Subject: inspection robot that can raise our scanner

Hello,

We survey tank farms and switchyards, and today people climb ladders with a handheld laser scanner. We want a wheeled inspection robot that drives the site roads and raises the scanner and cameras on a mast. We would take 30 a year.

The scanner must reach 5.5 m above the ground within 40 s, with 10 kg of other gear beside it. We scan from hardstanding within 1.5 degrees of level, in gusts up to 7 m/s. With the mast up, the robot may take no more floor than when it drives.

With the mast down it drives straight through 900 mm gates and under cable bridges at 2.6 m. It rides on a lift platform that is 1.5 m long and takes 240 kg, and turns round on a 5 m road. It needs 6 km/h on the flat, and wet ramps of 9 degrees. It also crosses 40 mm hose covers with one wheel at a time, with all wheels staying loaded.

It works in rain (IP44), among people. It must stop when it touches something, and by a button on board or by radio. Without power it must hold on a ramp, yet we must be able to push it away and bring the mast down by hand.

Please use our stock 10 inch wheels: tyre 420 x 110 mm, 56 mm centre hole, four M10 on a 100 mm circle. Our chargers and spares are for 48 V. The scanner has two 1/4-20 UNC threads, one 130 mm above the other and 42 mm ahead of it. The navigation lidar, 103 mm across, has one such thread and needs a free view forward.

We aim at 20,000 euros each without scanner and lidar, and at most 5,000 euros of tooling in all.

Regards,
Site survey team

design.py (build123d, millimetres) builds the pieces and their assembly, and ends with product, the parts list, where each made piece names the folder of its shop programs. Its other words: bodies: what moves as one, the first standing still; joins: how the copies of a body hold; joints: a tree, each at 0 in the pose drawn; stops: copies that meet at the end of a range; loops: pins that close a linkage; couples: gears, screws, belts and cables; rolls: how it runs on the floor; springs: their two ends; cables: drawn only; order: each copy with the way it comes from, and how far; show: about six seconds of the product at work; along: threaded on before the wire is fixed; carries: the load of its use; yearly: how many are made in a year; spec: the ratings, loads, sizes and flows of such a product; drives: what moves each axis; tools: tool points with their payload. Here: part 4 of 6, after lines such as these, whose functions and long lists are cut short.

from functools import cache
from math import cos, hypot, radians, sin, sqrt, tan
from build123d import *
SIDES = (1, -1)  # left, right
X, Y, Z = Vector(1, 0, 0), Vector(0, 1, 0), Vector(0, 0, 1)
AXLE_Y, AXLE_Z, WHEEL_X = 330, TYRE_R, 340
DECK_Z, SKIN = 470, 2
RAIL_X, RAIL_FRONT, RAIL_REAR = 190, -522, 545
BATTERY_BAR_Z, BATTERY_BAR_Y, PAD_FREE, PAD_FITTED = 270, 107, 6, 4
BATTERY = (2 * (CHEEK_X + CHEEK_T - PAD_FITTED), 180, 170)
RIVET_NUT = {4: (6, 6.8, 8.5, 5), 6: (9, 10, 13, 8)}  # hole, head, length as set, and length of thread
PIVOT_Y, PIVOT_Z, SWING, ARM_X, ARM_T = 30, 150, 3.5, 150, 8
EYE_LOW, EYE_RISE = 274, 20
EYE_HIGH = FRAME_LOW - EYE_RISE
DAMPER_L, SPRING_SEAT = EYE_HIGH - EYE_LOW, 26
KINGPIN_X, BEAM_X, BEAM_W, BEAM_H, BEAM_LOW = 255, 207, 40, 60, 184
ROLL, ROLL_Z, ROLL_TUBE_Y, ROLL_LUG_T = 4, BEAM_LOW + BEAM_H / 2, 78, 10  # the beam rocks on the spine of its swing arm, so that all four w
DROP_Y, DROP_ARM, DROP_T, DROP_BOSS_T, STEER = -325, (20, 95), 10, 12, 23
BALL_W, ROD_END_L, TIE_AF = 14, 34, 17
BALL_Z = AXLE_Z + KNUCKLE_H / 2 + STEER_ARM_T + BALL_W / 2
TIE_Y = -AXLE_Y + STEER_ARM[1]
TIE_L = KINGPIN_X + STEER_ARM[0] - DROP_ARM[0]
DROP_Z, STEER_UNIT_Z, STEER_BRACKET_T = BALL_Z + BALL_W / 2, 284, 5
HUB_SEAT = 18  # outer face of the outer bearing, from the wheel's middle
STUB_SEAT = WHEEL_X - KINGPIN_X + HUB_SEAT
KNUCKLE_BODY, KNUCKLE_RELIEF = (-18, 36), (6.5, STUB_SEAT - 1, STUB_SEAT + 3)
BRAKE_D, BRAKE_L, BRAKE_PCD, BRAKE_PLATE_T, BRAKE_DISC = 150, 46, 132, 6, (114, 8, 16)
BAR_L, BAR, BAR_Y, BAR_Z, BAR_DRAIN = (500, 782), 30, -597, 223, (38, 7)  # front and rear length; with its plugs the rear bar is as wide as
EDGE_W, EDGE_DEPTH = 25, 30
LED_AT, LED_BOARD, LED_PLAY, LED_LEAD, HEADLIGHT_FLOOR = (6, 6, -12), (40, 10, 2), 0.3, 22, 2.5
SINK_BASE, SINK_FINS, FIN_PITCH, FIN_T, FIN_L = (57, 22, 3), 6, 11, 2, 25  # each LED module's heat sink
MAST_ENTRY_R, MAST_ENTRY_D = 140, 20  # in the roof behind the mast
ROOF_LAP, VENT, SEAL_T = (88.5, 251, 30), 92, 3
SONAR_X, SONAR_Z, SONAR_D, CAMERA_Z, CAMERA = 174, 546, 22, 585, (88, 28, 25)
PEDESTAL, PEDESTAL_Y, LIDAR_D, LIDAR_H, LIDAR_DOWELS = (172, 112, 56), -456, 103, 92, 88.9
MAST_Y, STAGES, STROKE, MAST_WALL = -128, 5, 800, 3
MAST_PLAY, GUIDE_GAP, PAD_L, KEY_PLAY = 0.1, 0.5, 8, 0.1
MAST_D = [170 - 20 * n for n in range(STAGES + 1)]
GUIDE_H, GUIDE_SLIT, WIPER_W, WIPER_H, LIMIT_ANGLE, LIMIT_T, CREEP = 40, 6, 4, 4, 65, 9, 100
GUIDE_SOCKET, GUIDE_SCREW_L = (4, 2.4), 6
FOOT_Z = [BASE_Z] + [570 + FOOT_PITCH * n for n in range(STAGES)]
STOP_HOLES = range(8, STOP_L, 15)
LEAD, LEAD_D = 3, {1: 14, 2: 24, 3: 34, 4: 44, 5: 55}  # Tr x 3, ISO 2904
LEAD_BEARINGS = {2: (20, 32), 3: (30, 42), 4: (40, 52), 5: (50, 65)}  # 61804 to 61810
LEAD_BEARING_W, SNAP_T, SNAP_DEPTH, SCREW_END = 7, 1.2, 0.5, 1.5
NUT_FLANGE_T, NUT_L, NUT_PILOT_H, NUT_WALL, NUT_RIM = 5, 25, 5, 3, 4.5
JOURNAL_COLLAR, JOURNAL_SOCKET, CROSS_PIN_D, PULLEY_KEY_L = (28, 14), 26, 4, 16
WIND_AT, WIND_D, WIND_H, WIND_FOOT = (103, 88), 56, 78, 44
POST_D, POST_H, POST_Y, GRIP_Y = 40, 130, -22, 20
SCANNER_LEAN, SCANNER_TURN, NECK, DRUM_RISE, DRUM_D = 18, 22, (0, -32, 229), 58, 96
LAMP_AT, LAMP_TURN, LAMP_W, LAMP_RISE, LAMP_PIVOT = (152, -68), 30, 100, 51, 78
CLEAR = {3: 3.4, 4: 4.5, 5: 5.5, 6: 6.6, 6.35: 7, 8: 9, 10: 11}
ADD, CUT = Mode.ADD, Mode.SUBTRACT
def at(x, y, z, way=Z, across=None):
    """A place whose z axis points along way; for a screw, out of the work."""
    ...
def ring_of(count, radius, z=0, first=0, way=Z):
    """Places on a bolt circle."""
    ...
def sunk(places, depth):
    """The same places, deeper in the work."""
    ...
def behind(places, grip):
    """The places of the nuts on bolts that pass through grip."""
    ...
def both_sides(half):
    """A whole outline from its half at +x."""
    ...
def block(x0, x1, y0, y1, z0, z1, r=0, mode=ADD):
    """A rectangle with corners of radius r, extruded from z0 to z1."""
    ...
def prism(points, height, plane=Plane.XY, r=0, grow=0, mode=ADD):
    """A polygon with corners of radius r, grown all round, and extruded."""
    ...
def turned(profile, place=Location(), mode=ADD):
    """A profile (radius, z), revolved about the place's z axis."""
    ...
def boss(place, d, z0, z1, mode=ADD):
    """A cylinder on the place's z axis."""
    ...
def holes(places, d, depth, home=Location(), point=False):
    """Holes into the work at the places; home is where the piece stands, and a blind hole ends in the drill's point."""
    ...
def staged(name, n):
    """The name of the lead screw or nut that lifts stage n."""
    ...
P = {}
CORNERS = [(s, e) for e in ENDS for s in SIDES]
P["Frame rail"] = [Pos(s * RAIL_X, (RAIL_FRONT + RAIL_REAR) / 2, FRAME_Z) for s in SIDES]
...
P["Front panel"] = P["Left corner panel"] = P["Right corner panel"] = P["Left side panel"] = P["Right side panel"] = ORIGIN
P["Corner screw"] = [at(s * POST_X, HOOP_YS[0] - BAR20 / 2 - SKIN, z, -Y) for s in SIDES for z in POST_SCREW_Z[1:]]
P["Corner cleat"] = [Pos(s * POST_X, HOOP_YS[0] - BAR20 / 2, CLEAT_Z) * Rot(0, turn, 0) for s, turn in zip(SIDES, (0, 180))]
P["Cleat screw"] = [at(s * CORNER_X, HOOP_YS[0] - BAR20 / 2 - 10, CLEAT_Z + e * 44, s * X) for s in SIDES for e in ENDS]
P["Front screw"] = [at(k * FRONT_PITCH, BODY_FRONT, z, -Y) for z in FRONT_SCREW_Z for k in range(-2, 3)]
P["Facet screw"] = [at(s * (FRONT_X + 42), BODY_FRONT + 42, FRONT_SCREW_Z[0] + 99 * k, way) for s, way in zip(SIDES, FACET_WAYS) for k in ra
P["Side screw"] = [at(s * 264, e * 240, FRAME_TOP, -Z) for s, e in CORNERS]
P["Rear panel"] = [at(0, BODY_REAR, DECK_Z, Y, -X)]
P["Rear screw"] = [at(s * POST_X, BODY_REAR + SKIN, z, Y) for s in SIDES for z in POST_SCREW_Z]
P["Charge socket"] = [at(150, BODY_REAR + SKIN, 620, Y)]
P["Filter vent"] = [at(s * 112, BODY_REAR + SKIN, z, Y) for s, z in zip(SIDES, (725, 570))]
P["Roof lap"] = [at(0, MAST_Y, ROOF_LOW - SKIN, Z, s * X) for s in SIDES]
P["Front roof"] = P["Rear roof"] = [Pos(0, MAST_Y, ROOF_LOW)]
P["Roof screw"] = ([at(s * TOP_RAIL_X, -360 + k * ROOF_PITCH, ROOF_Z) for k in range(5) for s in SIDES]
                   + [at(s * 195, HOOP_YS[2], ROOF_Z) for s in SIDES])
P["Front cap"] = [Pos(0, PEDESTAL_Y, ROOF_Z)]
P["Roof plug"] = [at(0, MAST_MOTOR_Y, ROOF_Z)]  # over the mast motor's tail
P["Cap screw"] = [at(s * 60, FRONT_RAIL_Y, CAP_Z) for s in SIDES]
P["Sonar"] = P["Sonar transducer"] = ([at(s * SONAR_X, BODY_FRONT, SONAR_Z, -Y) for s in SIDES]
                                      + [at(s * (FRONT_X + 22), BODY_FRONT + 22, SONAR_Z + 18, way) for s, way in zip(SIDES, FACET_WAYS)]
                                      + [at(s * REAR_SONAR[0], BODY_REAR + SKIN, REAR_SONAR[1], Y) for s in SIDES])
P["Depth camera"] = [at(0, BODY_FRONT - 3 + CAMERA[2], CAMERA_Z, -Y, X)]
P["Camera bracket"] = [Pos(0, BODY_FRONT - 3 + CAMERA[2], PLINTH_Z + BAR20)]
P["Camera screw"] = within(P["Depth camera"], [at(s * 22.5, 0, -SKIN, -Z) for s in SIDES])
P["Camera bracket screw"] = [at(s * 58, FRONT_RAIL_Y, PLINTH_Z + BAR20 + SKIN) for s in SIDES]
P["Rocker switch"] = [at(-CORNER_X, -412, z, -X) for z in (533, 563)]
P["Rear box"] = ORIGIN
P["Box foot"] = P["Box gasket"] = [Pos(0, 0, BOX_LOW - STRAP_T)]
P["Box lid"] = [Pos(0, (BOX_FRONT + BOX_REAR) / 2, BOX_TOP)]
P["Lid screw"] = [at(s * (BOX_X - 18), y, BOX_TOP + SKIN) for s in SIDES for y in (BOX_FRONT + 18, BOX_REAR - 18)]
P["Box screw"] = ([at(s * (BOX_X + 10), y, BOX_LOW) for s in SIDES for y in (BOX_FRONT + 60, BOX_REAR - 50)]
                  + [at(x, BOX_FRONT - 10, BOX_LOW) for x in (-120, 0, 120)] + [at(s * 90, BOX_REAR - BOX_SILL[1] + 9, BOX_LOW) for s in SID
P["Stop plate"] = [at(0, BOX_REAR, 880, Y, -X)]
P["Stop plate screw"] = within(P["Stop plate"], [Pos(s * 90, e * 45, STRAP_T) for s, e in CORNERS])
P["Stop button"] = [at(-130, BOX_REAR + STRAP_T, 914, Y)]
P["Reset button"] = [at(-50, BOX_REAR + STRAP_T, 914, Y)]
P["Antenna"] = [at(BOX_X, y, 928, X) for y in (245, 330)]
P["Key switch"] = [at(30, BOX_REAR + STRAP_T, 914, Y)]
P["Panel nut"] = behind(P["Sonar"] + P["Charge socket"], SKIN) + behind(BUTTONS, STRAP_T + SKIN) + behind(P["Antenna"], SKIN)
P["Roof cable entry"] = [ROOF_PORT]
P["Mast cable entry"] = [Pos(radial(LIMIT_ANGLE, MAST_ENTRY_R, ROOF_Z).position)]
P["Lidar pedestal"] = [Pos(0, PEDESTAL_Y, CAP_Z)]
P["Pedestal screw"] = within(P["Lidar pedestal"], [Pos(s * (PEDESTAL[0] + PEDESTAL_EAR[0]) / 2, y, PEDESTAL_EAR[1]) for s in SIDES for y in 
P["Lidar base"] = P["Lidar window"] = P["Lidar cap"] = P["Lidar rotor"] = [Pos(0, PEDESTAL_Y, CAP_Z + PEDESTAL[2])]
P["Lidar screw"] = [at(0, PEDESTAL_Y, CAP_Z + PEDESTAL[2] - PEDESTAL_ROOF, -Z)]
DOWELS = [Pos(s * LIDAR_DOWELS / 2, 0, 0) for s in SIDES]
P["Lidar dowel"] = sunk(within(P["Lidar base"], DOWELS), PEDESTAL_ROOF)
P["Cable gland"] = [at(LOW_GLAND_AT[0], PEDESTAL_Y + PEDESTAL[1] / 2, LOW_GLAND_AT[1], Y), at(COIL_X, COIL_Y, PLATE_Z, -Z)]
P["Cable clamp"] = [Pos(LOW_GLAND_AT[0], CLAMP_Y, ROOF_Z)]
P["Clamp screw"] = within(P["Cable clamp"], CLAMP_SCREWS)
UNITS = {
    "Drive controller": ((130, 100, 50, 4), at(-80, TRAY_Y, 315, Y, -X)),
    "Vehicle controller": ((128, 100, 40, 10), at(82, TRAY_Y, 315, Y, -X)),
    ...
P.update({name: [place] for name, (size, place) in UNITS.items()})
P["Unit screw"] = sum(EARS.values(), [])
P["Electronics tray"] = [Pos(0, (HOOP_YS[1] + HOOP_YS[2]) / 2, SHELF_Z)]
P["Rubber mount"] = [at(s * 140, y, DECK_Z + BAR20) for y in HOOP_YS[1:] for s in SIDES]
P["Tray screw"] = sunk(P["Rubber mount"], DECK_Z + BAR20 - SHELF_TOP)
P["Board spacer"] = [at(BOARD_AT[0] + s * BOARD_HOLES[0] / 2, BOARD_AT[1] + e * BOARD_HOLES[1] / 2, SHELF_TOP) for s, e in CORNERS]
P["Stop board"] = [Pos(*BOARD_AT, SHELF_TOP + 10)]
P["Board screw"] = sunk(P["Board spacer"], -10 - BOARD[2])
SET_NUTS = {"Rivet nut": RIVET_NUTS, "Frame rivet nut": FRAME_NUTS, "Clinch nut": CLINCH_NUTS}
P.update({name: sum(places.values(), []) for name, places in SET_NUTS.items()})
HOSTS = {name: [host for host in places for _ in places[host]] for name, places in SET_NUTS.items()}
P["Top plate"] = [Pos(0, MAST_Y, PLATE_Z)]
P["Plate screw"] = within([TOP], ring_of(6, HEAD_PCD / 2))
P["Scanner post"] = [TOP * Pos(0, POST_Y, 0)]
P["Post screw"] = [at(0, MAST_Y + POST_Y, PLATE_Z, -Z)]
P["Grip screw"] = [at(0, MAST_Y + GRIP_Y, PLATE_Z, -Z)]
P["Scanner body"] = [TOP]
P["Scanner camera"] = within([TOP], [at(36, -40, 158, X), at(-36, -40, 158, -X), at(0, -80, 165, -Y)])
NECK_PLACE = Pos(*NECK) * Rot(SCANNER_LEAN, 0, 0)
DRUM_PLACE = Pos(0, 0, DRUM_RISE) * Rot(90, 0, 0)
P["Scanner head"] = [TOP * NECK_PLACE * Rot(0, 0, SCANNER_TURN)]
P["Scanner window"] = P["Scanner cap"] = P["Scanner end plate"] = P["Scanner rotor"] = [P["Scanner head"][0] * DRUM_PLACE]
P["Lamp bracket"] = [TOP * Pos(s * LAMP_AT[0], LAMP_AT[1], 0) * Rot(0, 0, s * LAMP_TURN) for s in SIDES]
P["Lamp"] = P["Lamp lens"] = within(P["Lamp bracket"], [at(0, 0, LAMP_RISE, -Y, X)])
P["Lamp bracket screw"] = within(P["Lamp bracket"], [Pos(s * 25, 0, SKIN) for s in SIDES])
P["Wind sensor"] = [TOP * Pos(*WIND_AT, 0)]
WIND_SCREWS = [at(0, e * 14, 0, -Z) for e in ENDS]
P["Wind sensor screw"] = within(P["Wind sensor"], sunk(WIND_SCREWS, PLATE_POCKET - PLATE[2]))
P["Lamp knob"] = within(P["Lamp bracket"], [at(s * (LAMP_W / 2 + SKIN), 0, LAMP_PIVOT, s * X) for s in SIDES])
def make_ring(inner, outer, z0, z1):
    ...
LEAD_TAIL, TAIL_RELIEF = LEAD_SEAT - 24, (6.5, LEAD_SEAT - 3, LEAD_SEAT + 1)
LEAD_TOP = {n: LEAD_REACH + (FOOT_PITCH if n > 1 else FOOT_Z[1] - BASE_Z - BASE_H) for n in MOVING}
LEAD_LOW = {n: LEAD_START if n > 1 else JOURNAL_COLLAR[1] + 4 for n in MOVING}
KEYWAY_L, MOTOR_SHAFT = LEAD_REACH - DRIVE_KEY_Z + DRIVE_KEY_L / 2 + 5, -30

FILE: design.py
def make_wiper(n):
    """As free: tube n + 1 presses its lip out by 0.6."""
    r = MAST_D[n + 1] / 2
    with BuildPart() as part:
        turned([(r + 0.6, 0), (r + WIPER_W, 0), (r + WIPER_W, WIPER_H), (r - 0.6, WIPER_H), (r - 0.6, WIPER_H - 1)])
    return part.part


def make_mast_seal():
    """Foam tape round the outer tube, as free: the edge of the roof squeezes it by a third."""
    return make_ring(MAST_D[0], MAST_D[0] + 2 * SEAL_T, -15, 0)


def make_limit_switch():
    """It sees the first foot's rim through a hole in the outer tube. The top one stands in the weather, and is bedded in sealant"""
    with BuildPart() as part:
        block(-20, 20, -8, 8, 0, LIMIT_T, 3)
        boss(Location(), 11.6, 0.4 - MAST_WALL, 0)
        holes(LIMIT_SCREWS, CLEAR[3], LIMIT_T + 1)
    return part.part


# ---------------------------------------------------------------- sensors, lamps and electrics


def make_battery():
    """Its socket, isolator and drawing handle are at one end, and a carrying grip is sunk in its top."""
    length, width, height = BATTERY
    end = length / 2
    with BuildPart() as part:
        block(-end, end, -width / 2, width / 2, 0, height, 6)
        block(-55, 55, -40, 40, height - 28, height, 10, CUT)
        block(-55, 55, -10, 10, height - 8, height)
        block(end - 15, end + 45, -62, 62, 22, 38, 12)
        block(end, end + 33, -50, 50, 22, 38, 4, CUT)
        block(end, end + 18, -25, 25, 118, 142, 2)
        boss(at(end, 0, 102, X), 26, 0, 8)
        block(end + 8, end + 20, -3, 3, 90, 114)
    return part.part


def make_battery_pad():
    """As free: its bar presses it on the battery by a third."""
    with BuildPart() as part:
        block(-80, 80, -12.5, 12.5, -PAD_FREE, 0)
    return part.part


def make_filter_vent():
    """Louvre over a filter mat; four barbs hold it in the panel."""
    half = VENT / 2 - 0.1
    with BuildPart() as part:
        block(-half - 6, half + 6, -half - 6, half + 6, 0, 4, 3)
        block(-half, half, -half, half, -12, 0)
        block(1.5 - half, half - 1.5, 1.5 - half, half - 1.5, -12, -1, mode=CUT)
        with BuildSketch(Plane.XY.offset(1)):
            with GridLocations(9, 1, 9, 1):
                Rectangle(5, VENT - 10)
        extrude(amount=3, mode=CUT)
        for s, e in CORNERS:
            prism([(s * half, -SKIN), (s * (half + 0.6), -SKIN), (s * half, -9)], 10, Plane.XZ.offset(25 * e - 5))
    return part.part


def socket_place(size, k):
    """Socket k on the lid of a unit."""
    length, width, height, count = size
    return Pos((k - (count - 1) / 2) * min(20, (length - 8) / count), 12 - width / 2, height + 8)


def make_unit(name):
    size = length, width, height, count = UNITS[name][0]
    with BuildPart() as part:
        block(-length / 2, length / 2, -width / 2, width / 2, 0, height, 4)
        block(-length / 2 - 14, length / 2 + 14, -10, 10, 0, 3, 3)
        holes([at(s * (length / 2 + 7), 0, 3) for s in SIDES], CLEAR[4], 4)
        for k in range(count):
            x, y, z = socket_place(size, k).position
            block(x - 5.5, x + 5.5, y - 6, y + 6, height, z, 1.5)
        if width >= 70:
            with BuildSketch(Plane.XY.offset(height)):
                with Locations((0, 13)):
                    with GridLocations(1, 9, 1, (width - 34) // 9):
                        Rectangle(length, 5)
            extrude(amount=-7, mode=CUT)
    return part.part


def make_sonar():
    with BuildPart() as part:
        turned([(0, -24), (SONAR_D / 2, -24), (SONAR_D / 2, 0), (16, 0), (16, 1.5), (14, 3.5), (8, 3.5), (8, -6), (0, -6)])
    return part.part


def make_depth_camera():
    length, height, depth = CAMERA
    with BuildPart() as part:
        block(-length / 2, length / 2, -height / 2, height / 2, 0, depth, 2)
        block(3 - length / 2, length / 2 - 3, 3 - height / 2, height / 2 - 3, depth - 1, depth, 1, CUT)
        holes([at(x, 0, depth - 1) for x in (-30, -10, 10, 30)], 9, 1)
        holes([at(s * 22.5, 0, 0, -Z) for s in SIDES], 3, 6)
    return part.part


def make_rocker_switch():
    with BuildPart() as part:
        block(-13.5, 13.5, -17.5, 17.5, 0, 2, 2)
        block(-10.9, 10.9, -14.9, 14.9, -22, 0)
        prism([(-9, 2), (9, 2), (9, 6), (0, 3.5), (-9, 3)], 24, Plane.XZ.offset(-12))
        for s in SIDES:
            prism([(s * 10.9, -SKIN), (s * 11.5, -SKIN), (s * 10.9, -9)], 10, Plane.XZ.offset(-5))
    return part.part


def make_stop_button():
    with BuildPart() as part:
        turned([(0, -45), (10, -45), (10, -16), (11, -16), (11, 0), (15, 0), (15, 16), (11, 18), (11, 32), (20, 34), (20, 42), (14, 48), (0, 50)])
    return part.part


def make_reset_button():
    with BuildPart() as part:
        turned([(0, -45), (10, -45), (10, -16), (11, -16), (11, 0), (15, 0), (15, 8), (14, 10), (11, 10), (11, 8), (0, 8)])
    return part.part


def make_key_switch():
    with BuildPart() as part:
        turned([(0, -45), (10, -45), (10, -16), (11, -16), (11, 0), (15, 0), (15, 8), (13, 10), (10, 10), (10, 18), (0, 18)])
        block(-5, 5, -1, 1, 12, 18, mode=CUT)
    return part.part


def make_wind_sensor():
    """The wind blows through the gap between its body and its reflector."""
    r, foot, gap = WIND_D / 2, WIND_FOOT / 2, (WIND_H - 30, WIND_H - 20)
    with BuildPart() as part:
        turned([(0, 0), (foot, 0), (foot, 22), (r, 28), (r, gap[0]), (0, gap[0])])
        for place in ring_of(4, r - 5, 0, 45):
            boss(place, 5, *gap)
        with BuildSketch(Plane.XZ):
            with BuildLine():
                Polyline((0, WIND_H), (0, gap[1]), (r, gap[1]))
                TangentArc((0, WIND_H), (r, gap[1]), tangent=(1, 0))
            make_face()
        revolve(axis=Axis.Z)
        holes(WIND_SCREWS, 5, 10)
    return part.part


def make_antenna():
    """A bulkhead foot, and a whip that stands clear above the metal box."""
    with BuildPart() as part:
        turned([(0, -12), (11, -12), (11, 0), (15, 0), (15, 5), (9, 8), (9, 30), (7, 32), (0, 32)])
        turned([(0, 0), (6.5, 0), (6.5, 60), (4.5, 196), (3, 200), (0, 200)], at(0, 0, 22, X))
    return part.part


def make_charge_socket():
    with BuildPart() as part:
        turned([(0, -25), (11, -25), (11, 0), (16, 0), (16, 3), (13, 4), (13, 12), (10, 12), (10, 2), (0, 2)])
    return part.part


def make_tail_lamp():
    with BuildPart() as part:
        block(-14, 14, -24, 24, -50, -SKIN, 4)
        turned([(0, -SKIN), (9.3, -SKIN), (9.3, 1), (6, 3), (0, 3.5)])
    return part.part


def make_safety_edge(length):
    """Hollow rubber profile on its rail: it switches after 6, and gives 14 more before it bottoms."""
    half = EDGE_W / 2
    with BuildPart() as part:
        prism(both_sides([(half, 0), (half, EDGE_DEPTH - 6), (half - 5, EDGE_DEPTH)]), length, Plane.YZ.offset(-length / 2))
        prism(both_sides([(half - 2.5, 5), (half - 2.5, EDGE_DEPTH - 5)]), length - 6, Plane.YZ.offset(3 - length / 2), r=3, mode=CUT)
    return part.part


def lidar_rotor(low, top, d):
    """The spinning head inside a lidar, with its sending and receiving lens"""
    with BuildPart() as part:
        turned([(0, low - 8), (6, low - 8), (6, low + 1), (d / 2, low + 1), (d / 2, top), (0, top)])
        holes([at(d / 2, y, (low + top) / 2, X) for y in (-14, 14)], 24, 12)
    return part.part


def make_lidar_base():
    r = LIDAR_D / 2
    with BuildPart() as part:
        turned([(3.175, 0), (r - 2, 0), (r, 2), (r, 18), (r - 1.5, 20), (6.03, 20), (6.03, 11.9), (0, 11.9), (0, 10), (3.175, 10)])
        holes(behind(DOWELS, 0), 4.05, 6)
    return part.part


def make_lidar_cap():
    r = LIDAR_D / 2
    with BuildPart() as part:
        turned([(r - 4, 76), (r, 76), (r, LIDAR_H - 7), (r - 3, LIDAR_H - 3), (r - 16, LIDAR_H - 1), (0, LIDAR_H), (0, LIDAR_H - 6), (r - 4, LIDAR_H - 8)])
    return part.part


def make_scanner_body():
    """Handheld scanner: housing, grip and display holder."""
    rise = tan(radians(SCANNER_LEAN))
    top = [(y, NECK[2] + (y - NECK[1]) * rise) for y in (16, -74)]
    with BuildPart() as part:
        prism([(-80, POST_H + 14), (-64, POST_H), (2, POST_H), (26, POST_H + 22), (26, POST_H + 75), *top, (-80, top[1][1] - 10)], 72, Plane.YZ.offset(-36), r=4)
        prism(both_sides([(22, -80), (36, -66), (36, 14), (26, 27)]), 300, r=3, mode=Mode.INTERSECT)
        block(-16, 16, GRIP_Y - 18, GRIP_Y + 18, 0, POST_H + 35, 8)
        prism([(20, POST_H + 24), (95, POST_H + 18), (104, POST_H + 28), (80, POST_H + 42), (20, POST_H + 46)], 56, Plane.YZ.offset(-28), r=4)
        for s in SIDES:
            block(s * 13, s * 15, -81, -79, POST_H + 18, POST_H + 66, mode=CUT)  # seams of the front cover
            block(s * 35, s * 38, -50, -30, POST_H + 42, POST_H + 47, 1)  # brow over a side camera
            for z in (POST_H + 48, POST_H + 66):
                boss(at(s * 36, 4, z, s * X), 12, -1, 2)  # buttons
        for y in (GRIP_Y - 6, GRIP_Y, GRIP_Y + 6):
            block(-17, -15, y - 1, y + 1, 8, POST_H - 4)  # ribs of the grip
        boss(NECK_PLACE, 40.06, -20.1, 5, CUT)
        holes([at(0, POST_Y, POST_H, -Z), at(0, GRIP_Y, 0, -Z)], 6.35, 12)  # 1/4-20 UNC
    return part.part


def make_scanner_camera():
    with BuildPart() as part:
        turned([(0, 0), (12, 0), (12, 3), (10, 5), (7, 5), (6, 3.5), (0, 5.5)])
    return part.part


def make_scanner_head():
    """Turntable, and the base of the lidar that lies on it."""
    r = DRUM_D / 2
    with BuildPart() as part:
        turned([(0, -20), (20, -20), (20, 0.5), (36, 0.5), (42, 4), (42, 9), (0, 9)])
        block(-24, 24, 30.5, 41, 6, 30, 3)
        turned([(0, -42), (r - 4, -42), (r, -38), (r, -30), (6.03, -30), (6.03, -38.1), (0, -38.1)], DRUM_PLACE)
    return part.part


def make_scanner_cap():
    r = DRUM_D / 2
    with BuildPart() as part:
        turned([(r - 4, 12), (r, 12), (r, 34), (r - 3, 40), (r - 6, 40), (r - 6, 37), (0, 37), (0, 34), (r - 4, 32)], Location())
    return part.part


def make_scanner_end_plate():
    with BuildPart() as part:
        turned([(0, 37), (DRUM_D / 2 - 6, 37), (DRUM_D / 2 - 6, 39.5), (5, 41), (4, 42.5), (0, 42.5)])
    return part.part


LENS_SEAT = [(38, 66), (38, 63), (41, 63), (41, 61), (0, 61)]


def make_lamp():
    """LED lamp with a conical reflector; it shines along z."""
    half = LAMP_W / 2
    with BuildPart() as part:
        block(-half, half, 7 - half, half + 4, -16, 22, 8)
        block(-32, 32, -42, 22, -30, -16, 10)
        block(-20, 20, half - 14, half + 10, -28, 4, 5)
        turned([(0, 22), (27, 22), (30, 30), (45, 62), (47, 62), (47, 66), *LENS_SEAT])
        holes([at(s * half, LAMP_PIVOT - LAMP_RISE, 0, s * X) for s in SIDES], 5, 10)
    return part.part


def make_lamp_lens():
    with BuildPart() as part:
        turned([*LENS_SEAT[::-1], (47, 66), (47, 69), (44, 71), (0, 72)])
    return part.part


def make_lamp_knob():
    with BuildPart() as part:
        turned([(0, -8), (2.5, -8), (2.5, 0), (8, 0), (8, 6), (19, 8), (19, 19), (15, 22), (0, 22)])
        holes(ring_of(6, 22, 22), 12, 17)
    return part.part


def make_headlight_led():
    """Its heat sink is bonded over the housing's window with silicone, and its fins stand upright in the air behind the nose"""
    (length, width, height), (base_l, base_w, base_t) = LED_BOARD, SINK_BASE
    with BuildPart() as part:
        block(-length / 2, length / 2, -width / 2, width / 2, -HEADLIGHT_FLOOR, height)
        for x in (-14, 0, 14):
            boss(Pos(x, 0, 0), 7, height, 5)
        block(-base_l / 2, base_l / 2, -base_w / 2, base_w / 2, -HEADLIGHT_FLOOR - base_t, -HEADLIGHT_FLOOR)
        with BuildSketch(Plane.XY.offset(-HEADLIGHT_FLOOR - base_t)):
            with GridLocations(FIN_PITCH, 1, SINK_FINS, 1):
                Rectangle(FIN_T, base_w)
        extrude(amount=-FIN_L)
    return part.part


# ---------------------------------------------------------------- parts list

STEEL, SHEET, BILLET, PROFILE = "mild steel S235", "aluminium 5052-H32", "aluminium 6061-T6", "aluminium 6063-T6"
BLACK, WHITE, MAST_GREY = "black paint", "white paint", "#d5dade paint"
MADE = [
    (STEEL, BLACK, ["Frame rail", "Mast bearer", "Cross member", "Mast sleeve", "Frame sleeve", "Cheek plate", "Battery tray", "Clevis", "Battery bar", "Pivot tube",
        "Front arm", "Rear arm", "Axle beam", "Fork lug", "Steering bracket", "Skid plate", "Front bar", "Bar stay", "Bar plate", "Steering arm", "Drop arm",
        "Drop arm boss", "Spine", "Roll tube", "Roll lug", "Roll stop", "Brake plate", "Battery guide", "Rear bar", "Tow eye"]),
    ("hardened shaft steel", "steel", ["Pivot shaft", "Roll shaft", "Kingpin"]),
    ("alloy steel 42CrMo4", "blackened steel", ["Knuckle"]),
    ("steel C45", "blackened steel", ["Front hub", "Rear hub"]),
    ("steel C45", "steel", ["Lead screw", "Screw journal"]),
    (BILLET, "aluminium", ["Lead screw 2", "Lead screw 3", "Lead screw 4", "Lead screw 5"]),
    ("phosphor bronze", "bronze", ["Lead nut", "Lead nut 2", "Lead nut 3", "Lead nut 4", "Lead nut 5", "Drive key"]),
    (STEEL, "zinc steel", ["Tie rod", "Bearing retainer", "Inner spacer", "Outer spacer", "Nut strip", "Pin keeper"]),
    (SHEET, WHITE, ["Deck cover", "Nose cover", "Tail cover", "Wheel arch gusset", "Opposite gusset", "Left skirt", "Right skirt", "Plinth", "Front panel", "Left corner panel",
        "Right corner panel", "Left side panel", "Right side panel", "Rear panel", "Front roof", "Rear roof", "Front cap", "Rear box", "Box foot", "Box lid"]),
    ("foam", "black rubber", ["Box gasket"]),
    (SHEET, BLACK, ["Stop plate", "Lamp bracket"]),
    (SHEET, "aluminium", ["Camera bracket", "Electronics tray", "Roof lap", "Corner cleat"]),
    ("PA12", "black plastic", ["Left headlight", "Right headlight", "Belt guard"]),
    ("acrylic", "#f2f2ee plastic", ["Headlight lens"]),
    (PROFILE, MAST_GREY, ["Mast tube 0"]),
    (PROFILE, "aluminium", ["Mast tube 1", "Mast tube 2", "Mast tube 3", "Mast tube 4", "Mast tube 5", "Floor tube", "Floor sleeve", "Body post", "Middle post",
        "Roof tube", "Top rail", "Steady tube", "Nose tube", "Upper front rail", "Lower front rail"]),
    (BILLET, MAST_GREY, ["Collar 0", "Collar 1", "Collar 2", "Collar 3", "Collar 4", "Mast head"]),
    ("acetal (POM)", "white plastic", ["Guide 0", "Guide 1", "Guide 2", "Guide 3", "Guide 4"]),
    (BILLET, "aluminium", ["Foot 1", "Foot 2", "Foot 3", "Foot 4", "Foot 5", "Mast base", "Foot plate", "Mast steady"]),
    ("stainless steel 304", "stainless steel", ["Outer key", "Inner key", "Stop block"]),
    (BILLET, WHITE, ["Top plate"]),
    (BILLET, BLACK, ["Scanner post", "Lidar pedestal"]),
    ("FR4", "green plastic", ["Stop board"]),
]
# Every screw without a lock nut goes in with medium-strength threadlocker
SCREWS = {
    "Battery bar screw": "ISO4762 M6x10", "Keeper screw": "ISO4762 M5x10", "Axle bolt": "ISO4017 M10x30", "Damper bolt": "ISO4762 M8x45",
    "Steering arm screw": "ISO4762 M8x20", "Skid screw": "ISO7380 M6x16", "Steering unit screw": "ISO4762 M6x16",
    "Bracket bolt": "ISO4762 M8x60", "Drop arm screw": "ISO7380 M8x16", "Inner ball screw": "ISO7380 M10x40", "Outer ball screw": "ISO7380 M10x35",
    "Wheel bolt": "ISO4017 M10x25", "Retainer screw": "ISO7380 M4x10", "Bar screw": "ISO4762 M6x20", "Deck screw": "ISO7380 M6x16", "Skirt screw": "ISO7380 M6x16",
    "Key screw": "ISO10642 M3x8", "Stop screw": "ISO10642 M3x8", "Collar screw": "ISO10642 M3x8", "Wide collar screw": "ISO10642 M3x10", "Top collar screw": "ISO10642 M3x14",
    "Foot screw": "ISO10642 M4x10", "Top foot screw": "ISO10642 M4x6", "Base tube screw": "ISO7380 M5x16", "Base screw": "ISO10642 M8x30", "Mast bolt": "ISO4762 M10x70",
    "Lead nut screw": "ISO4762 M4x12", "Motor pulley screw": "ISO7380 M5x20", "Mast motor screw": "ISO4762 M5x25", "Guard screw": "ISO7380 M4x12", "Limit switch screw": "ISO7380 M3x12",
    "Head screw": "ISO10642 M3x18", "Brake plate screw": "ISO10642 M6x16", "Brake screw": "ISO4762 M6x16", "Cleat screw": "ISO7380 M4x6",
    "Clamp screw": "ISO4762 M4x40", "Guide screw": f"ISO4026 M6x{GUIDE_SCREW_L}", "Wind sensor screw": "ISO7380 M5x12",
    "Body bolt": "ISO4762 M8x75", "Plinth screw": "ISO4762 M6x55", "Steady screw": "ISO4762 M4x20", "Corner screw": "ISO7380 M4x10", "Front screw": "ISO7380 M4x10",
    "Facet screw": "ISO7380 M4x6", "Side screw": "ISO7380 M4x6", "Rear screw": "ISO7380 M4x10", "Roof screw": "ISO7380 M4x16", "Cap screw": "ISO10642 M4x20",
    "Camera screw": "ISO7380 M3x6", "Camera bracket screw": "ISO7380 M4x10", "Lid screw": "ISO7380 M4x6", "Box screw": "ISO7380 M4x12", "Stop plate screw": "ISO7380 M4x8",
    "Pedestal screw": "ISO7380 M4x12", "Unit screw": "ISO7380 M4x8", "Tray screw": "ISO7380 M4x10", "Board screw": "ISO7380 M3x6", "Plate screw": "ISO4762 M6x25",
    "Lamp bracket screw": "ISO7380 M5x8", "Lidar screw": "UNC 1/4-20 cap screw, 13 long", "Grip screw": "UNC 1/4-20 cap screw, 25 long", "Post screw": "UNC 1/4-20 cap screw, 152 long",
}

def copies(piece, name):
    return [place * piece for place in P[name]]


def one(name, *numbers):
    """Names of copies: those numbered, or all."""
    return [f"{name}-{k}" for k in numbers or range(1, len(P[name]) + 1)]


def every(*names):
    return [copy for name in names for copy in one(name)]


def same(number, *names):
    return [f"{name}-{number}" for name in names]


def span(name, first, count):
    return one(name, *range(first, first + count))


def place_of(copy):
    name, number = copy.rsplit("-", 1)
    return P[name][int(number) - 1]


def xyz(vector):
    return [round(v, 4) for v in vector]


def put(names, way=Z, travel=40):
    return [{"put": [names] if isinstance(names, str) else names, "from": xyz(way), "travel": travel}]


def axially(names, travel=30, sign=1):
    """Steps that bring copies in along their own z axes, those of one direction together."""
    ways = {}
    for copy in names:
        ways.setdefault(tuple(xyz(Plane(place_of(copy)).z_dir * sign)), []).append(copy)
    return [{"put": group, "from": list(way), "travel": travel} for way, group in ways.items()]


def screwed(*names):
    """Steps that drive screws home, given by their piece's name or as lists of copies."""
    lists = [one(name) if isinstance(name, str) else name for name in names]
    sizes = [SCREWS[group[0].rsplit("-", 1)[0]] for group in lists]
    return [step for group, size in zip(lists, sizes) for step in axially(group, 2 + float(size.split()[-2] if size.startswith("UNC") else size.split("x")[1]))]


def singly(steps):
    """The same steps, one copy at a time."""
    return [{**step, "put": [copy]} for step in steps for copy in step["put"]]


def group(name, steps, way, travel):
    return [{"group": name, "steps": steps}, *put(f"@{name}", way, travel)]


def thread(male, d, pitch, start, end):
    return {"male": male, "d": d, "pitch": pitch, "from": xyz(start), "to": xyz(end)}


def axial_thread(male, d, pitch, z0, z1):
    return [thread(male, d, pitch, (0, 0, z0), (0, 0, z1))]


def bought(name, finish, grams, threads=None, material=None):
    return {"bought": name, "finish": finish, "grams": grams, **({"threads": threads} if threads else {}), **({"material": material} if material else {})}


WHEEL = "wheel 10 inch, cast rim with tubeless tyre and cap"
TRANSAXLE = "transaxle: brushless motor 48 V 1000 W, reducer 30:1 with differential, spring-applied brake 24 V 4 Nm with latching hand release, encoder"
HUB_BRAKE = "hollow-shaft spring-applied brake 24 V 25 W, 0 to 40 Nm by coil current, sealed, with latching hand release"
# A spring is 22 shorter than free at ride height, and so still presses at the full droop of 18.
DAMPER = f"coil-over shock absorber, {DAMPER_L} between ball eyes, progressive spring 12 to 60 N/mm, adjustable preload, with 3 kN lock-out valve 24 V 10 W and its position switch"
STEERING = "steering actuator: motor 48 V 250 W, worm gearbox 20:1, driver and absolute angle sensor"
SERVO = "servo motor 48 V 600 W, 60 frame, with multi-turn encoder and hexagon tail shaft"
LIDAR = "spinning lidar, 16 channels, with motor, 24 V 10 W"
SCANNER = "SLAM scanner with head motor, lidar and three cameras, 24 V 25 W"
LAMP, SONAR, ROD_END = "LED lamp 24 V 40 W with reflector", "ultrasonic sensor M22, 24 V 0.5 W", "rod end M10 male, ISO 12240-4"
DARK, GREY, BRIGHT, RUBBER = "black plastic", "#8d98a4 paint", "zinc steel", "black rubber"

BOUGHT = {
    **{name: {"bought": size} for name, size in SCREWS.items()},
    **{name: {"bought": SCREWS[name], "finish": "blackened steel"} for name in ("Key screw", "Collar screw", "Wide collar screw", "Top collar screw", "Guide screw", "Head screw", "Front screw", "Facet screw", "Cleat screw", "Roof screw", "Box screw")},
    **{name: bought(SCREWS[name], BRIGHT, length // 4 + 2, axial_thread(True, 6.35, 1.27, -length, min(0, 25 - length)))
       for name, length in (("Lidar screw", 13), ("Grip screw", 25), ("Post screw", 152))},
    **{name: {"bought": "ISO7040 M8"} for name in ("Damper nut", "Bracket nut", "Body nut")},
    **{name: {"bought": "ISO7040 M10"} for name in ("Axle nut", "Inner ball nut", "Outer ball nut", "Mast nut")},
    **{name: {"bought": "ISO7040 M16"} for name in ("Hub nut", "Pulley nut")},
    **{name: {"bought": "BEARING 6204"} for name in ("Bearing inner ring", "Bearing outer ring")},
    **{name: bought("flanged sintered bronze bush 16 x 20 x 20", "bronze", 22) for name in ("Pivot bush", "Roll bush", "Kingpin bush")},
    **{name: bought("washer ISO 7092 M16", BRIGHT, 8) for name in ("Hub washer", "Pulley washer")}, "Drop arm washer": bought("large washer 8.4 x 28 x 2", BRIGHT, 9),
    **{name: bought(f"parallel key DIN 6885 6 x 6 x {length}", "steel", length // 3) for name, length in (("Hub key", 36), ("Drop arm key", DROP_T + DROP_BOSS_T), ("Pulley key", PULLEY_KEY_L))},
    **{f"Screw bearing {n} {ring} ring": bought(f"sealed ball bearing 618{inner // 5:02}, {inner} x {outer} x {LEAD_BEARING_W}", "steel", inner // 2)
       for n, (inner, outer) in LEAD_BEARINGS.items() for ring in ("inner", "outer")},
    **{f"Snap ring {n}": {**bought(f"snap ring for a {inner} shaft, {SNAP_T} thick", "steel", inner // 16, material="spring steel"), "flexible": True} for n, (inner, _) in LEAD_BEARINGS.items()},
    "Cross pin": {"bought": f"ISO2338 {CROSS_PIN_D}x{JOURNAL_COLLAR[0]}"}, "Pin shim": bought("laminated shim 16 x 28 x 4, peeled to fit", "stainless steel", 6, material="stainless steel 304"),
    "Guide pad": bought(f"acetal set screw DIN 551 M8 x {PAD_L}", "white plastic", 1, axial_thread(True, 8, 1.25, -PAD_L, 0), "acetal (POM)"),
    **{f"Wiper {n}": bought(f"rod wiper {MAST_D[n + 1]}, polyurethane", RUBBER, 8, material="TPU") for n in range(STAGES)},
    "Rod end nut": {"bought": "ISO4035 M10"}, "Cable gland": {"bought": "GLAND M16", "finish": DARK},
    **{name: bought(f"rivet nut M{m}, thin head, knurled", BRIGHT, m - 3, axial_thread(False, m, pitch, -RIVET_NUT[m][2], RIVET_NUT[m][3] - RIVET_NUT[m][2]), STEEL)
       for name, m, pitch in (("Rivet nut", 4, 0.7), ("Frame rivet nut", 6, 1))},
    "Clinch nut": {"bought": "CLINCH M4"}, "Steady washer": bought("heavy washer DIN 7349, 4.3 x 12 x 1.6", BRIGHT, 1), "Lidar dowel": {"bought": "ISO2338 4x10"},
    "Battery pad": bought("self-adhesive closed-cell foam strip 25 x 6", RUBBER, 4, material="foam"), "Filter vent": bought("snap-in louvre with filter mat, 92 cut-out, IP54", "white plastic", 60, material="ABS"),
    "Panel nut": bought("panel nut M22 x 1.5", DARK, 3, axial_thread(False, 22, 1.5, 0, 4)),
    "Tyre": bought(WHEEL, RUBBER, 3100, material="rubber NR"), "Rim": {**bought(WHEEL, "aluminium", 2100), "inside": BLACK}, "Hub cap": bought(WHEEL, "chrome", 60),
    "Axle case": bought(TRANSAXLE, BLACK, 7200), "Differential": bought(TRANSAXLE, "steel", 1900), "Idler gear": bought(TRANSAXLE, "steel", 650),
    "Drive stator": bought(TRANSAXLE, BLACK, 4200), "Drive rotor": bought(TRANSAXLE, "steel", 1800), "Drive brake": bought(TRANSAXLE, "dark grey paint", 900),
    "Drive encoder": bought(TRANSAXLE, DARK, 120), "Axle bearing": bought(TRANSAXLE, "steel", 130), "Axle seal": bought(TRANSAXLE, RUBBER, 15),
    "Half shaft": bought(TRANSAXLE, "steel", 1250, axial_thread(True, 16, 2, HUB_SEAT - 1, HUB_SEAT + 25)),
    "Damper body": bought(DAMPER, BLACK, 280), "Damper rod": bought(DAMPER, BLACK, 160), "Damper spring": bought(DAMPER, "#b0181c paint", 220), "Damper ball": bought(DAMPER, "steel", 20),
    "Front brake": bought(HUB_BRAKE, BLACK, 2900, [thread(False, 6, 1, a.position, b.position) for a, b in zip(sunk(BRAKE_SCREWS, BRAKE_PLATE_T), sunk(BRAKE_SCREWS, BRAKE_PLATE_T + 13))]),
    "Brake disc": bought(HUB_BRAKE, "steel", 220),
    "Steering unit": bought(STEERING, BLACK, 4600, [thread(False, 6, 1, (s * 42, y, 0), (s * 42, y, 14)) for s in SIDES for y in (0, 30)]),
    "Steering shaft": bought(STEERING, "steel", 200, axial_thread(False, 8, 1.25, DROP_Z + 0.3 - STEER_UNIT_Z, DROP_Z + 18.3 - STEER_UNIT_Z)),
    "Rod end": bought(ROD_END, BRIGHT, 50, [thread(True, 10, 1.5, (18, 0, 0), (ROD_END_L + 17, 0, 0))]), "Rod end ball": bought(ROD_END, "steel", 18),
    "Bar plug": bought("tube plug 30 x 30", DARK, 6, material="LDPE"), **{name: bought(f"safety edge switch {EDGE_W} x {EDGE_DEPTH}, {length} long, two channels with a lead at each end, on a self-adhesive rail", RUBBER, round(0.52 * length), material="rubber EPDM")
       for name, length in zip(("Safety edge", "Rear safety edge"), BAR_L)},
    "Headlight LED": bought("LED module 24 V 3 W, potted on an anodised heat sink", "aluminium", 34), "Tail lamp": bought("LED tail lamp 24 V 1 W", DARK, 45),
    "Nose plug": bought("snap-in blanking plug 22, square head", "white plastic", 3, material="PA6"), "Cable clamp": bought("two-screw cable clamp 7", DARK, 14, material="PP"),
    "Grommet": bought("grommet for a 44 hole", RUBBER, 8, material="rubber EPDM"), "Roof plug": bought("snap-in sealing plug 22", "white plastic", 3, material="PA6"),
    "Deck cable entry": bought("split cable entry for a 44 hole, seven leads, IP65", RUBBER, 25, material="rubber EPDM"),
    "Roof cable entry": bought("split cable entry for a 44 hole, four leads, IP65", RUBBER, 28, material="rubber EPDM"),
    "Mast cable entry": bought(f"split cable entry for a {MAST_ENTRY_D} hole, one lead, IP65", RUBBER, 7, material="rubber EPDM"),
    "Battery": bought("LiFePO4 battery 48 V 20 Ah in a sealed IP67 case, with protection circuit, thermistor and isolator", "dark grey paint", 12500),
    "Screw pulley": bought("timing pulley 90-5M-15", "aluminium", 420), "Motor pulley": bought("timing pulley 18-5M-15, bore 14 with flat", "aluminium", 30),
    "Belt": bought("timing belt 600-5M-15", RUBBER, 35, material="rubber CR"),
    "Mast motor": bought(SERVO, BLACK, 1400), "Mast motor rotor": bought(SERVO, "steel", 550, axial_thread(False, 5, 0.8, MOTOR_SHAFT, MOTOR_SHAFT + 14)),
    "Mast motor washer": bought("washer ISO 7092 M5", BRIGHT, 0.3), "Limit switch screw": {"bought": SCREWS["Limit switch screw"], "finish": "stainless steel"},
    "Limit switch": bought("flat inductive proximity switch, flush, factor 1, range 5 mm, 24 V, IP67", DARK, 12),
    "Mast seal": bought("self-adhesive foam tape 15 x 3", RUBBER, 4, material="foam"),
    "Sonar": bought(SONAR, DARK, 20, axial_thread(True, 22, 1.5, -24, 0)), "Sonar transducer": bought(SONAR, "aluminium", 4),
    "Depth camera": bought("depth camera, USB 5 V 3 W", DARK, 75, [thread(False, 3, 0.5, (s * 22.5, 0, 0), (s * 22.5, 0, 6)) for s in SIDES]),
    "Rocker switch": bought("snap-in rocker switch 22 x 30, 16 A", DARK, 14, material="PA6"),
    "Stop button": bought("emergency stop button 22 mm, two contacts", DARK, 60, axial_thread(True, 22, 1.5, -16, 0)),
    "Reset button": bought("push button 22 mm, one contact, 24 V", "blue plastic", 35, axial_thread(True, 22, 1.5, -16, 0)),
    "Key switch": bought("key switch 22 mm, spring return, two contacts, 24 V, IP65", DARK, 55, axial_thread(True, 22, 1.5, -16, 0)),
    "Wind sensor": bought("ultrasonic wind sensor, 0 to 40 m/s, RS-485, 24 V 1 W, IP67", "white plastic", 150, [thread(False, 5, 0.8, a.position, b.position) for a, b in zip(WIND_SCREWS, sunk(WIND_SCREWS, 10))]),
    "Antenna": bought("wideband whip antenna with M22 bulkhead foot, IP67", DARK, 70, axial_thread(True, 22, 1.5, -12, 0)),
    "Charge socket": bought("charging socket M22, 58 V 5 A", DARK, 30, axial_thread(True, 22, 1.5, -25, 0)),
    "Lidar base": bought(LIDAR, "#2c3038 paint", 330, axial_thread(False, 6.35, 1.27, 0, 10)), "Lidar window": bought(LIDAR, DARK, 60),
    "Lidar cap": bought(LIDAR, "#3a3f4a paint", 110), "Lidar rotor": bought(LIDAR, "green plastic", 340),
    "Drive controller": bought("brushless motor controller 48 V 45 A peak, CAN, IP67", BLACK, 1100), "Vehicle controller": bought("vehicle controller 24 V 5 W, CAN, IP67", BLACK, 600),
    "Contactor": bought("sealed contactor 48 V 100 A with mirror contact and 33 ohm precharge resistor, coil 24 V", DARK, 420),
    "Line contactor": bought("sealed contactor 48 V 100 A with mirror contact, coil 24 V", DARK, 380),
    "Brake driver": bought("sealed brake driver 24 V, three current-controlled outputs of 1.5 A", DARK, 150),
    "Lock driver": bought("sealed valve driver 24 V, four outputs of 0.5 A with a switch input each", DARK, 140),
    "Safety relay": bought("safety relay 24 V 4 W, PL d: three two-channel inputs, override input, monitored reset and feedback, force-guided outputs with delay", "yellow plastic", 320),
    "Stop receiver": bought("radio stop receiver 24 V 2 W, two channels", DARK, 140),
    "Main fuse": bought("sealed fuse holder with 80 A and 15 A fuses", DARK, 120),
    "Branch fuse": bought("sealed fuse holder with 30 A and 10 A fuses", DARK, 110),
    "Computer": bought("fanless computer 24 V 35 W", "dark grey paint", 1900), "Network switch": bought("Ethernet switch 24 V 4 W, with powered ports and a single-pair port", "#31507a paint", 260),
    "Inertial unit": bought("inertial unit with tilt output, 5 V 1 W", "#c86a1e paint", 60), "Mast driver": bought("servo driver 48 V 30 A peak, CAN", BLACK, 520),
    "Converter": bought("DC-DC converter 48 V to 24 V 15 A", "aluminium", 620), "Router": bought("radio router 24 V 8 W", "dark grey paint", 450),
    "Splitter": bought("sealed splitter, one inlet and four outlets, 24 V 8 A", DARK, 35),
    "Rubber mount": bought("rubber mount 18 x 15, M4", RUBBER, 9, axial_thread(True, 4, 0.7, -8, 0) + axial_thread(False, 4, 0.7, 7, 15)),
    "Board spacer": bought("hexagon spacer M3 x 10", "brass", 2, axial_thread(True, 3, 0.5, -6, 0) + axial_thread(False, 3, 0.5, 3, 10)),
    "Scanner body": bought(SCANNER, GREY, 900, [thread(False, 6.35, 1.27, (0, y, z), (0, y, z + 12)) for y, z in ((POST_Y, POST_H), (GRIP_Y, 0))]),
    "Scanner camera": bought(SCANNER, DARK, 12), "Scanner head": bought(SCANNER, GREY, 260), "Scanner window": bought(SCANNER, DARK, 50),
    "Scanner cap": bought(SCANNER, "aluminium", 110), "Scanner end plate": bought(SCANNER, "#3a3f4a paint", 20), "Scanner rotor": bought(SCANNER, "green plastic", 300),
    "Lamp": bought(LAMP, BLACK, 520, [thread(False, 5, 0.8, (s * LAMP_W / 2, LAMP_PIVOT - LAMP_RISE, 0), (s * (LAMP_W / 2 - 10), LAMP_PIVOT - LAMP_RISE, 0)) for s in SIDES]),
    "Lamp lens": bought(LAMP, "white plastic", 30), "Lamp knob": bought("star knob M5 x 8", DARK, 16, axial_thread(True, 5, 0.8, -8, 0)),
}
MADE_THREADS = {
    "Knuckle": axial_thread(True, 16, 2, KNUCKLE_RELIEF[2], STUB_SEAT + 24), "Screw journal": axial_thread(True, 16, 2, LEAD_TAIL, TAIL_RELIEF[1]),
    **{staged("Lead screw", n): axial_thread(True, LEAD_D[n], LEAD, LEAD_LOW[n], LEAD_TOP[n]) for n in MOVING},
    **{staged("Lead nut", n): axial_thread(False, LEAD_D[n], LEAD, -NUT_L, 0) for n in MOVING},
}

# ---------------------------------------------------------------- what moves as one

CORNER_NAMES = ("front left", "front right", "rear left", "rear right")
SIDE_NAMES = ("left", "right")
AXLE_UNIT = every("Axle case", "Differential", "Idler gear", "Drive stator", "Drive rotor", "Drive brake", "Drive encoder", "Half shaft", "Axle bearing", "Axle seal")
SCANNER_HEAD = every("Scanner head", "Scanner window", "Scanner cap", "Scanner end plate")


def unit_screws(*names):
    return [copy for name in names for copy in span("Unit screw", 2 * list(UNITS).index(name) + 1, 2)]


def nuts_in(*hosts):
    return [copy for name in SET_NUTS for copy, host in zip(one(name), HOSTS[name]) if host in hosts]


def stop_screws(n):
    return span("Stop screw", len(STOP_HOLES) * n + 1, len(STOP_HOLES))


TOP_COPIES = every("Mast head", "Head screw", "Top plate", "Plate screw", "Scanner post", "Post screw", "Grip screw", "Scanner body", "Scanner camera",
                   "Lamp bracket", "Lamp bracket screw", "Lamp", "Lamp lens", "Lamp knob", "Splitter", "Wind sensor", "Wind sensor screw") + ["Cable gland-2"] + unit_screws("Splitter")


def key_screws(n):
    return span("Key screw", 1 + sum(map(len, KEY_SCREWS[:n])), len(KEY_SCREWS[n]))


def collar_screws(n):
    return span("Collar screw", 3 * n + 1, 3) if n < 3 else one(("Wide collar screw", "Top collar screw")[n - 3])


def guide_screws(n):
    return span("Guide screw", 3 * n + 1, 3)


def drive_keys(n):
    return span("Drive key", 2 * n - 3, 2)


def keeper(k):
    return [f"Pin keeper-{k}", *span("Keeper screw", 2 * k - 1, 2)]


def key_of(n):
    return f"Inner key-{n}" if n else "Outer key-1"


def foot_screws(n):
    return span("Foot screw", 4 * n - 3, 4) if n < STAGES else one("Top foot screw")


def lead_copy(name, n):
    return f"{staged(name, n)}-1"

def stage_copies(n):
    names = [f"Mast tube {n}-1", f"Foot {n}-1", lead_copy("Lead nut", n), *foot_screws(n), *span("Guide pad", 4 * n - 3, 4), *span("Lead nut screw", 4 * n - 3, 4)]
    if n == STAGES:
        return names + TOP_COPIES
    return (names + same(1, f"Collar {n}", f"Guide {n}", f"Wiper {n}", f"Screw bearing {n + 1} outer ring") + [key_of(n), f"Stop block-{n + 1}"]
            + key_screws(n) + collar_screws(n) + guide_screws(n) + stop_screws(n))


BODIES = {
    "frame": ["Frame rail-1"],
    "front swing": every("Spine", "Front arm", "Roll lug", "Roll stop", "Roll shaft") + ["Pivot tube-1"] + one("Pivot bush", 1, 2) + keeper(3) + one("Pin shim", 5, 6),
    "front axle": every("Axle beam", "Roll tube", "Roll bush", "Fork lug", "Kingpin", "Skid plate", "Skid screw", "Steering bracket", "Steering unit",
                        "Steering unit screw", "Bracket bolt", "Bracket nut") + one("Frame sleeve", 7, 8) + nuts_in("Axle beam-1") + keeper(4) + keeper(5) + one("Pin shim", 7, 8)
                  + one("Clevis", 5, 6) + one("Damper bolt", 5, 6) + one("Damper nut", 5, 6) + one("Damper ball", 5, 6),
    "rear swing": every("Rear arm", "Axle case", "Drive stator", "Drive brake", "Drive encoder", "Axle bearing", "Axle seal", "Axle bolt", "Axle nut")
                  + ["Pivot tube-2"] + one("Pivot bush", 3, 4) + one("Damper bolt", 7, 8) + one("Damper nut", 7, 8) + one("Damper ball", 7, 8),
    "drop arm": every("Drop arm", "Drop arm boss", "Steering shaft", "Drop arm key", "Drop arm washer", "Drop arm screw", "Inner ball screw", "Inner ball nut") + one("Rod end ball", 1, 3),
    "differential": ["Differential-1"], "idler": ["Idler gear-1"], "drive rotor": ["Drive rotor-1"],
    "lead screw": every("Lead screw", "Screw journal", "Cross pin", "Screw pulley", "Pulley key", "Pulley washer", "Pulley nut") + one("Bearing inner ring", 5, 6) + ["Inner spacer-3"],
    "mast rotor": every("Mast motor rotor", "Motor pulley", "Motor pulley screw"),
    **{f"stage {n}": stage_copies(n) for n in MOVING},
    **{f"lead screw {n}": every(f"Lead screw {n}", f"Screw bearing {n} inner ring", f"Snap ring {n}") + drive_keys(n) for n in MOVING[1:]},
    "scanner head": SCANNER_HEAD, "scanner rotor": ["Scanner rotor-1"], "lidar rotor": ["Lidar rotor-1"],
}
for k, side in enumerate(SIDE_NAMES, 1):
    BODIES[f"{side} tie rod"] = [f"Tie rod-{k}"] + span("Rod end", 2 * k - 1, 2) + span("Rod end nut", 2 * k - 1, 2)
    BODIES[f"{side} knuckle"] = (same(k, "Knuckle", "Steering arm", "Outer ball screw", "Outer ball nut", "Hub washer", "Hub nut", "Inner spacer", "Brake plate", "Front brake")
                                 + [f"Rod end ball-{2 * k}"] + span("Brake plate screw", 4 * k - 3, 4) + span("Brake screw", 4 * k - 3, 4)
                                 + span("Steering arm screw", 2 * k - 1, 2) + span("Kingpin bush", 2 * k - 1, 2) + span("Bearing inner ring", 2 * k - 1, 2))
    BODIES[f"front {side} wheel"] = same(k, "Front hub", "Outer spacer", "Bearing retainer", "Brake disc") + span("Bearing outer ring", 2 * k - 1, 2) + span("Retainer screw", 3 * k - 2, 3)
    BODIES[f"rear {side} wheel"] = same(k, "Rear hub", "Half shaft", "Hub key") + same(k + 2, "Hub washer", "Hub nut")
for k, corner in enumerate(CORNER_NAMES, 1):
    BODIES[f"{corner} wheel"] += same(k, "Tyre", "Rim", "Hub cap") + span("Wheel bolt", 4 * k - 3, 4)
    BODIES[f"{corner} damper"], BODIES[f"{corner} damper rod"] = same(k, "Damper body", "Damper spring"), [f"Damper rod-{k}"]


def joint(name, on, moves, point, axis, kind="hinge", **more):
    return {"name": name, "type": kind, "on": on, "moves": moves, "at": xyz(point), "axis": xyz(axis), **more}


def on_axis(name, on, copy, **more):
    """A hinge about a copy's own z axis, named as the body that it moves."""
    return joint(name, on, name, place_of(copy).position, Plane(place_of(copy)).z_dir, **more)


JOINTS = [
    joint("front swing", "frame", "front swing", (0, -PIVOT_Y, PIVOT_Z), -X, range=[-SWING, SWING]),
    joint("rear swing", "frame", "rear swing", (0, PIVOT_Y, PIVOT_Z), X, range=[-SWING, SWING]),
    joint("front roll", "front swing", "front axle", (0, -AXLE_Y, ROLL_Z), Y, range=[-ROLL, ROLL]),
    joint("steer", "front axle", "drop arm", (0, DROP_Y, DROP_Z), Z, range=[-STEER, STEER]),
    joint("rear drive", "rear swing", "differential", REAR_AXLE, X),
    on_axis("idler", "rear swing", "Idler gear-1"), on_axis("drive rotor", "rear swing", "Drive rotor-1"),
    joint("lift", "frame", "stage 1", (0, MAST_Y, FOOT_Z[1]), Z, "slide", range=[0, STROKE]),
    *[joint(f"stage {n}", f"stage {n - 1}", f"stage {n}", (0, MAST_Y, FOOT_Z[n]), Z, "slide", range=[0, STROKE]) for n in MOVING[1:]],
    on_axis("lead screw", "frame", "Lead screw-1"), on_axis("mast rotor", "frame", "Mast motor rotor-1"),
    *[on_axis(f"lead screw {n}", f"stage {n - 1}", f"Lead screw {n}-1") for n in MOVING[1:]],
    on_axis("scanner head", f"stage {STAGES}", "Scanner head-1"), on_axis("scanner rotor", "scanner head", "Scanner rotor-1"), on_axis("lidar rotor", "frame", "Lidar rotor-1"),
]
LOOPS, SPRINGS = [], []
STOPS = [{"joint": "front roll", "at": end, "between": ["Skid plate-1", "Roll stop-1"]} for end in (-ROLL, ROLL)]
for s, side in zip(SIDES, SIDE_NAMES):
    JOINTS += [joint(f"{side} tie rod", "drop arm", f"{side} tie rod", (s * DROP_ARM[0], TIE_Y, BALL_Z), Z),
               joint(f"{side} kingpin", "front axle", f"{side} knuckle", (s * KINGPIN_X, -AXLE_Y, AXLE_Z), Z),
               joint(f"front {side} wheel", f"{side} knuckle", f"front {side} wheel", (s * WHEEL_X, -AXLE_Y, AXLE_Z), X),
               joint(f"rear {side} wheel", "rear swing", f"rear {side} wheel", (s * WHEEL_X, AXLE_Y, AXLE_Z), X)]
    LOOPS.append({"between": [f"{side} tie rod", f"{side} knuckle"], "at": [s * (DROP_ARM[0] + TIE_L), TIE_Y, BALL_Z], "axis": xyz(Z)})
for k, ((s, e), corner) in enumerate(zip(CORNERS, CORNER_NAMES), 1):
    x, y, swing, body, rod = s * RAIL_X, e * AXLE_Y, f"{corner.split()[0]} swing", f"{corner} damper", f"{corner} damper rod"
    if e < 0:  # the front dampers lean sideways as the beam rocks
        JOINTS.append(joint(body, "frame", body, (x, y, EYE_HIGH), Z, "ball"))
        LOOPS.append({"between": [rod, "front axle"], "at": [x, y, EYE_LOW], "axis": xyz(X), "type": "ball"})
    else:
        JOINTS.append(joint(body, "frame", body, (x, y, EYE_HIGH), X))
        LOOPS.append({"between": [rod, swing], "at": [x, y, EYE_LOW], "axis": xyz(X)})
    JOINTS.append(joint(rod, body, rod, (x, y, EYE_LOW), Z, "slide"))
    STOPS += [{"joint": swing, "at": end, "between": same(k, "Damper rod", "Damper body")} for end in (-SWING, SWING) if s > 0]
    SPRINGS.append({"copy": f"Damper spring-{k}", "from": [rod, [x, y, EYE_LOW + SPRING_SEAT]], "to": [body, [x, y, EYE_HIGH - SPRING_SEAT]]})
for n in MOVING:
    name = f"stage {n}" if n > 1 else "lift"
    STOPS += [{"joint": name, "at": 0, "between": [f"Collar {n}-1" if n < STAGES else "Mast head-1", f"Collar {n - 1}-1"]},
              {"joint": name, "at": STROKE, "between": [f"Foot {n}-1", f"Stop block-{n}"]}]

COUPLES = [
    *[{"follows": f"rear {side} wheel", "drive": "rear drive", "ratio": 1, "between": [f"Half shaft-{k}", "Differential-1"], "unit": True} for k, side in enumerate(SIDE_NAMES, 1)],
    {"follows": "idler", "drive": "rear drive", "ratio": -5, "between": ["Idler gear-1", "Differential-1"], "unit": True},
    {"follows": "drive rotor", "drive": "idler", "ratio": -6, "between": ["Drive rotor-1", "Idler gear-1"], "unit": True},
    {"follows": "lead screw", "drive": "lift", "ratio": -360 / LEAD, "between": ["Lead screw-1", "Lead nut-1"]},
    {"follows": "mast rotor", "drive": "lead screw", "between": ["Motor pulley-1", "Screw pulley-1"], "belt": "Belt-1"},
    # All five screws turn as one, so that every stage is driven both ways and stands where the first does.
    *[couple for n in MOVING[1:] for couple in (
        {"follows": f"lead screw {n}", "drive": staged("lead screw", n - 1), "ratio": 1, "between": [drive_keys(n)[0], lead_copy("Lead screw", n - 1)]},
        {"follows": f"stage {n}", "drive": f"lead screw {n}", "ratio": -LEAD / 360, "between": [lead_copy("Lead nut", n), lead_copy("Lead screw", n)]})],
]

# Rear: 3.2 Nm x 30 x 0.94 at the differential; a slope of 10 degrees asks 79 Nm. The peak starts it with 0.35 g, and the front wheels would lift at 0.6 g.
# Brakes: 4 Nm x 30 at the rear and 40 Nm in each front wheel, 0.44 g at most. Downhill the front brakes are let in by their coil current, as far as the motor's braking falls short:
# nose down on a wet slope of 10 degrees they pass up to 380 N and the rear tyres 300 N, against 380 N of weight. It climbs such a slope nose first, with 650 N of grip; it backs up 7 degrees at most.
# Steering: 3 Nm x 20 x 0.75. Mast: 1.91 Nm x 5 x 0.95 on the five screws, which have 18 % together and so lock themselves. Each carries 0.5 kN at most, which is 1.3 MPa on the first nut's flanks.
# With 10 kg on the plate the stages ask 1.6 kN of the lift, 2 kN with wipers and guides. The driver limits it to the peak, which presses the head on an obstacle with 0.7 kN.
DRIVES = [
    {"joint": "rear drive", "by": ["Drive stator-1", "Drive rotor-1"], "rated": 90, "peak": 160, "speed": 600, "brake": True},
    {"joint": "steer", "by": ["Steering unit-1", "Steering shaft-1"], "rated": 45, "peak": 90, "speed": 60},
    {"joint": "lift", "by": ["Mast motor-1", "Mast motor rotor-1"], "rated": 3400, "peak": 5400, "speed": 30},
    {"joint": "scanner head", "by": ["Scanner body-1", "Scanner head-1"], "rated": 0.5, "peak": 1, "speed": 180},
    {"joint": "scanner rotor", "by": ["Scanner head-1", "Scanner rotor-1"], "rated": 0.02, "peak": 0.05, "speed": 3600},
    {"joint": "lidar rotor", "by": ["Lidar base-1", "Lidar rotor-1"], "rated": 0.02, "peak": 0.05, "speed": 3600},
]


def joined(how, firsts, seconds):
    return [[a, b, how] for a in firsts for b in seconds]


def paired(how, firsts, seconds):
    return [[a, b, how] for a, b in zip(firsts, seconds)]


JOINS = [
    # MIG fillet welds in steel, TIG in the deck cover and the body frame
    *joined("weld", one("Frame rail"), every("Mast bearer", "Cross member")), *paired("weld", one("Cheek plate"), one("Frame rail")),
    *joined("weld", one("Cheek plate"), every("Battery tray", "Battery guide")), *paired("weld", one("Clevis"), 2 * one("Frame rail") + one("Fork lug", 2, 4)),
    *joined("weld", one("Front arm"), ["Pivot tube-1", "Spine-1"]), *joined("weld", ["Pivot tube-1", *every("Roll lug", "Roll stop")], ["Spine-1"]),
    *joined("weld", one("Rear arm"), ["Pivot tube-2"]), *joined("weld", every("Fork lug", "Roll tube"), ["Axle beam-1"]), *joined("press", one("Roll bush"), ["Roll tube-1"]),
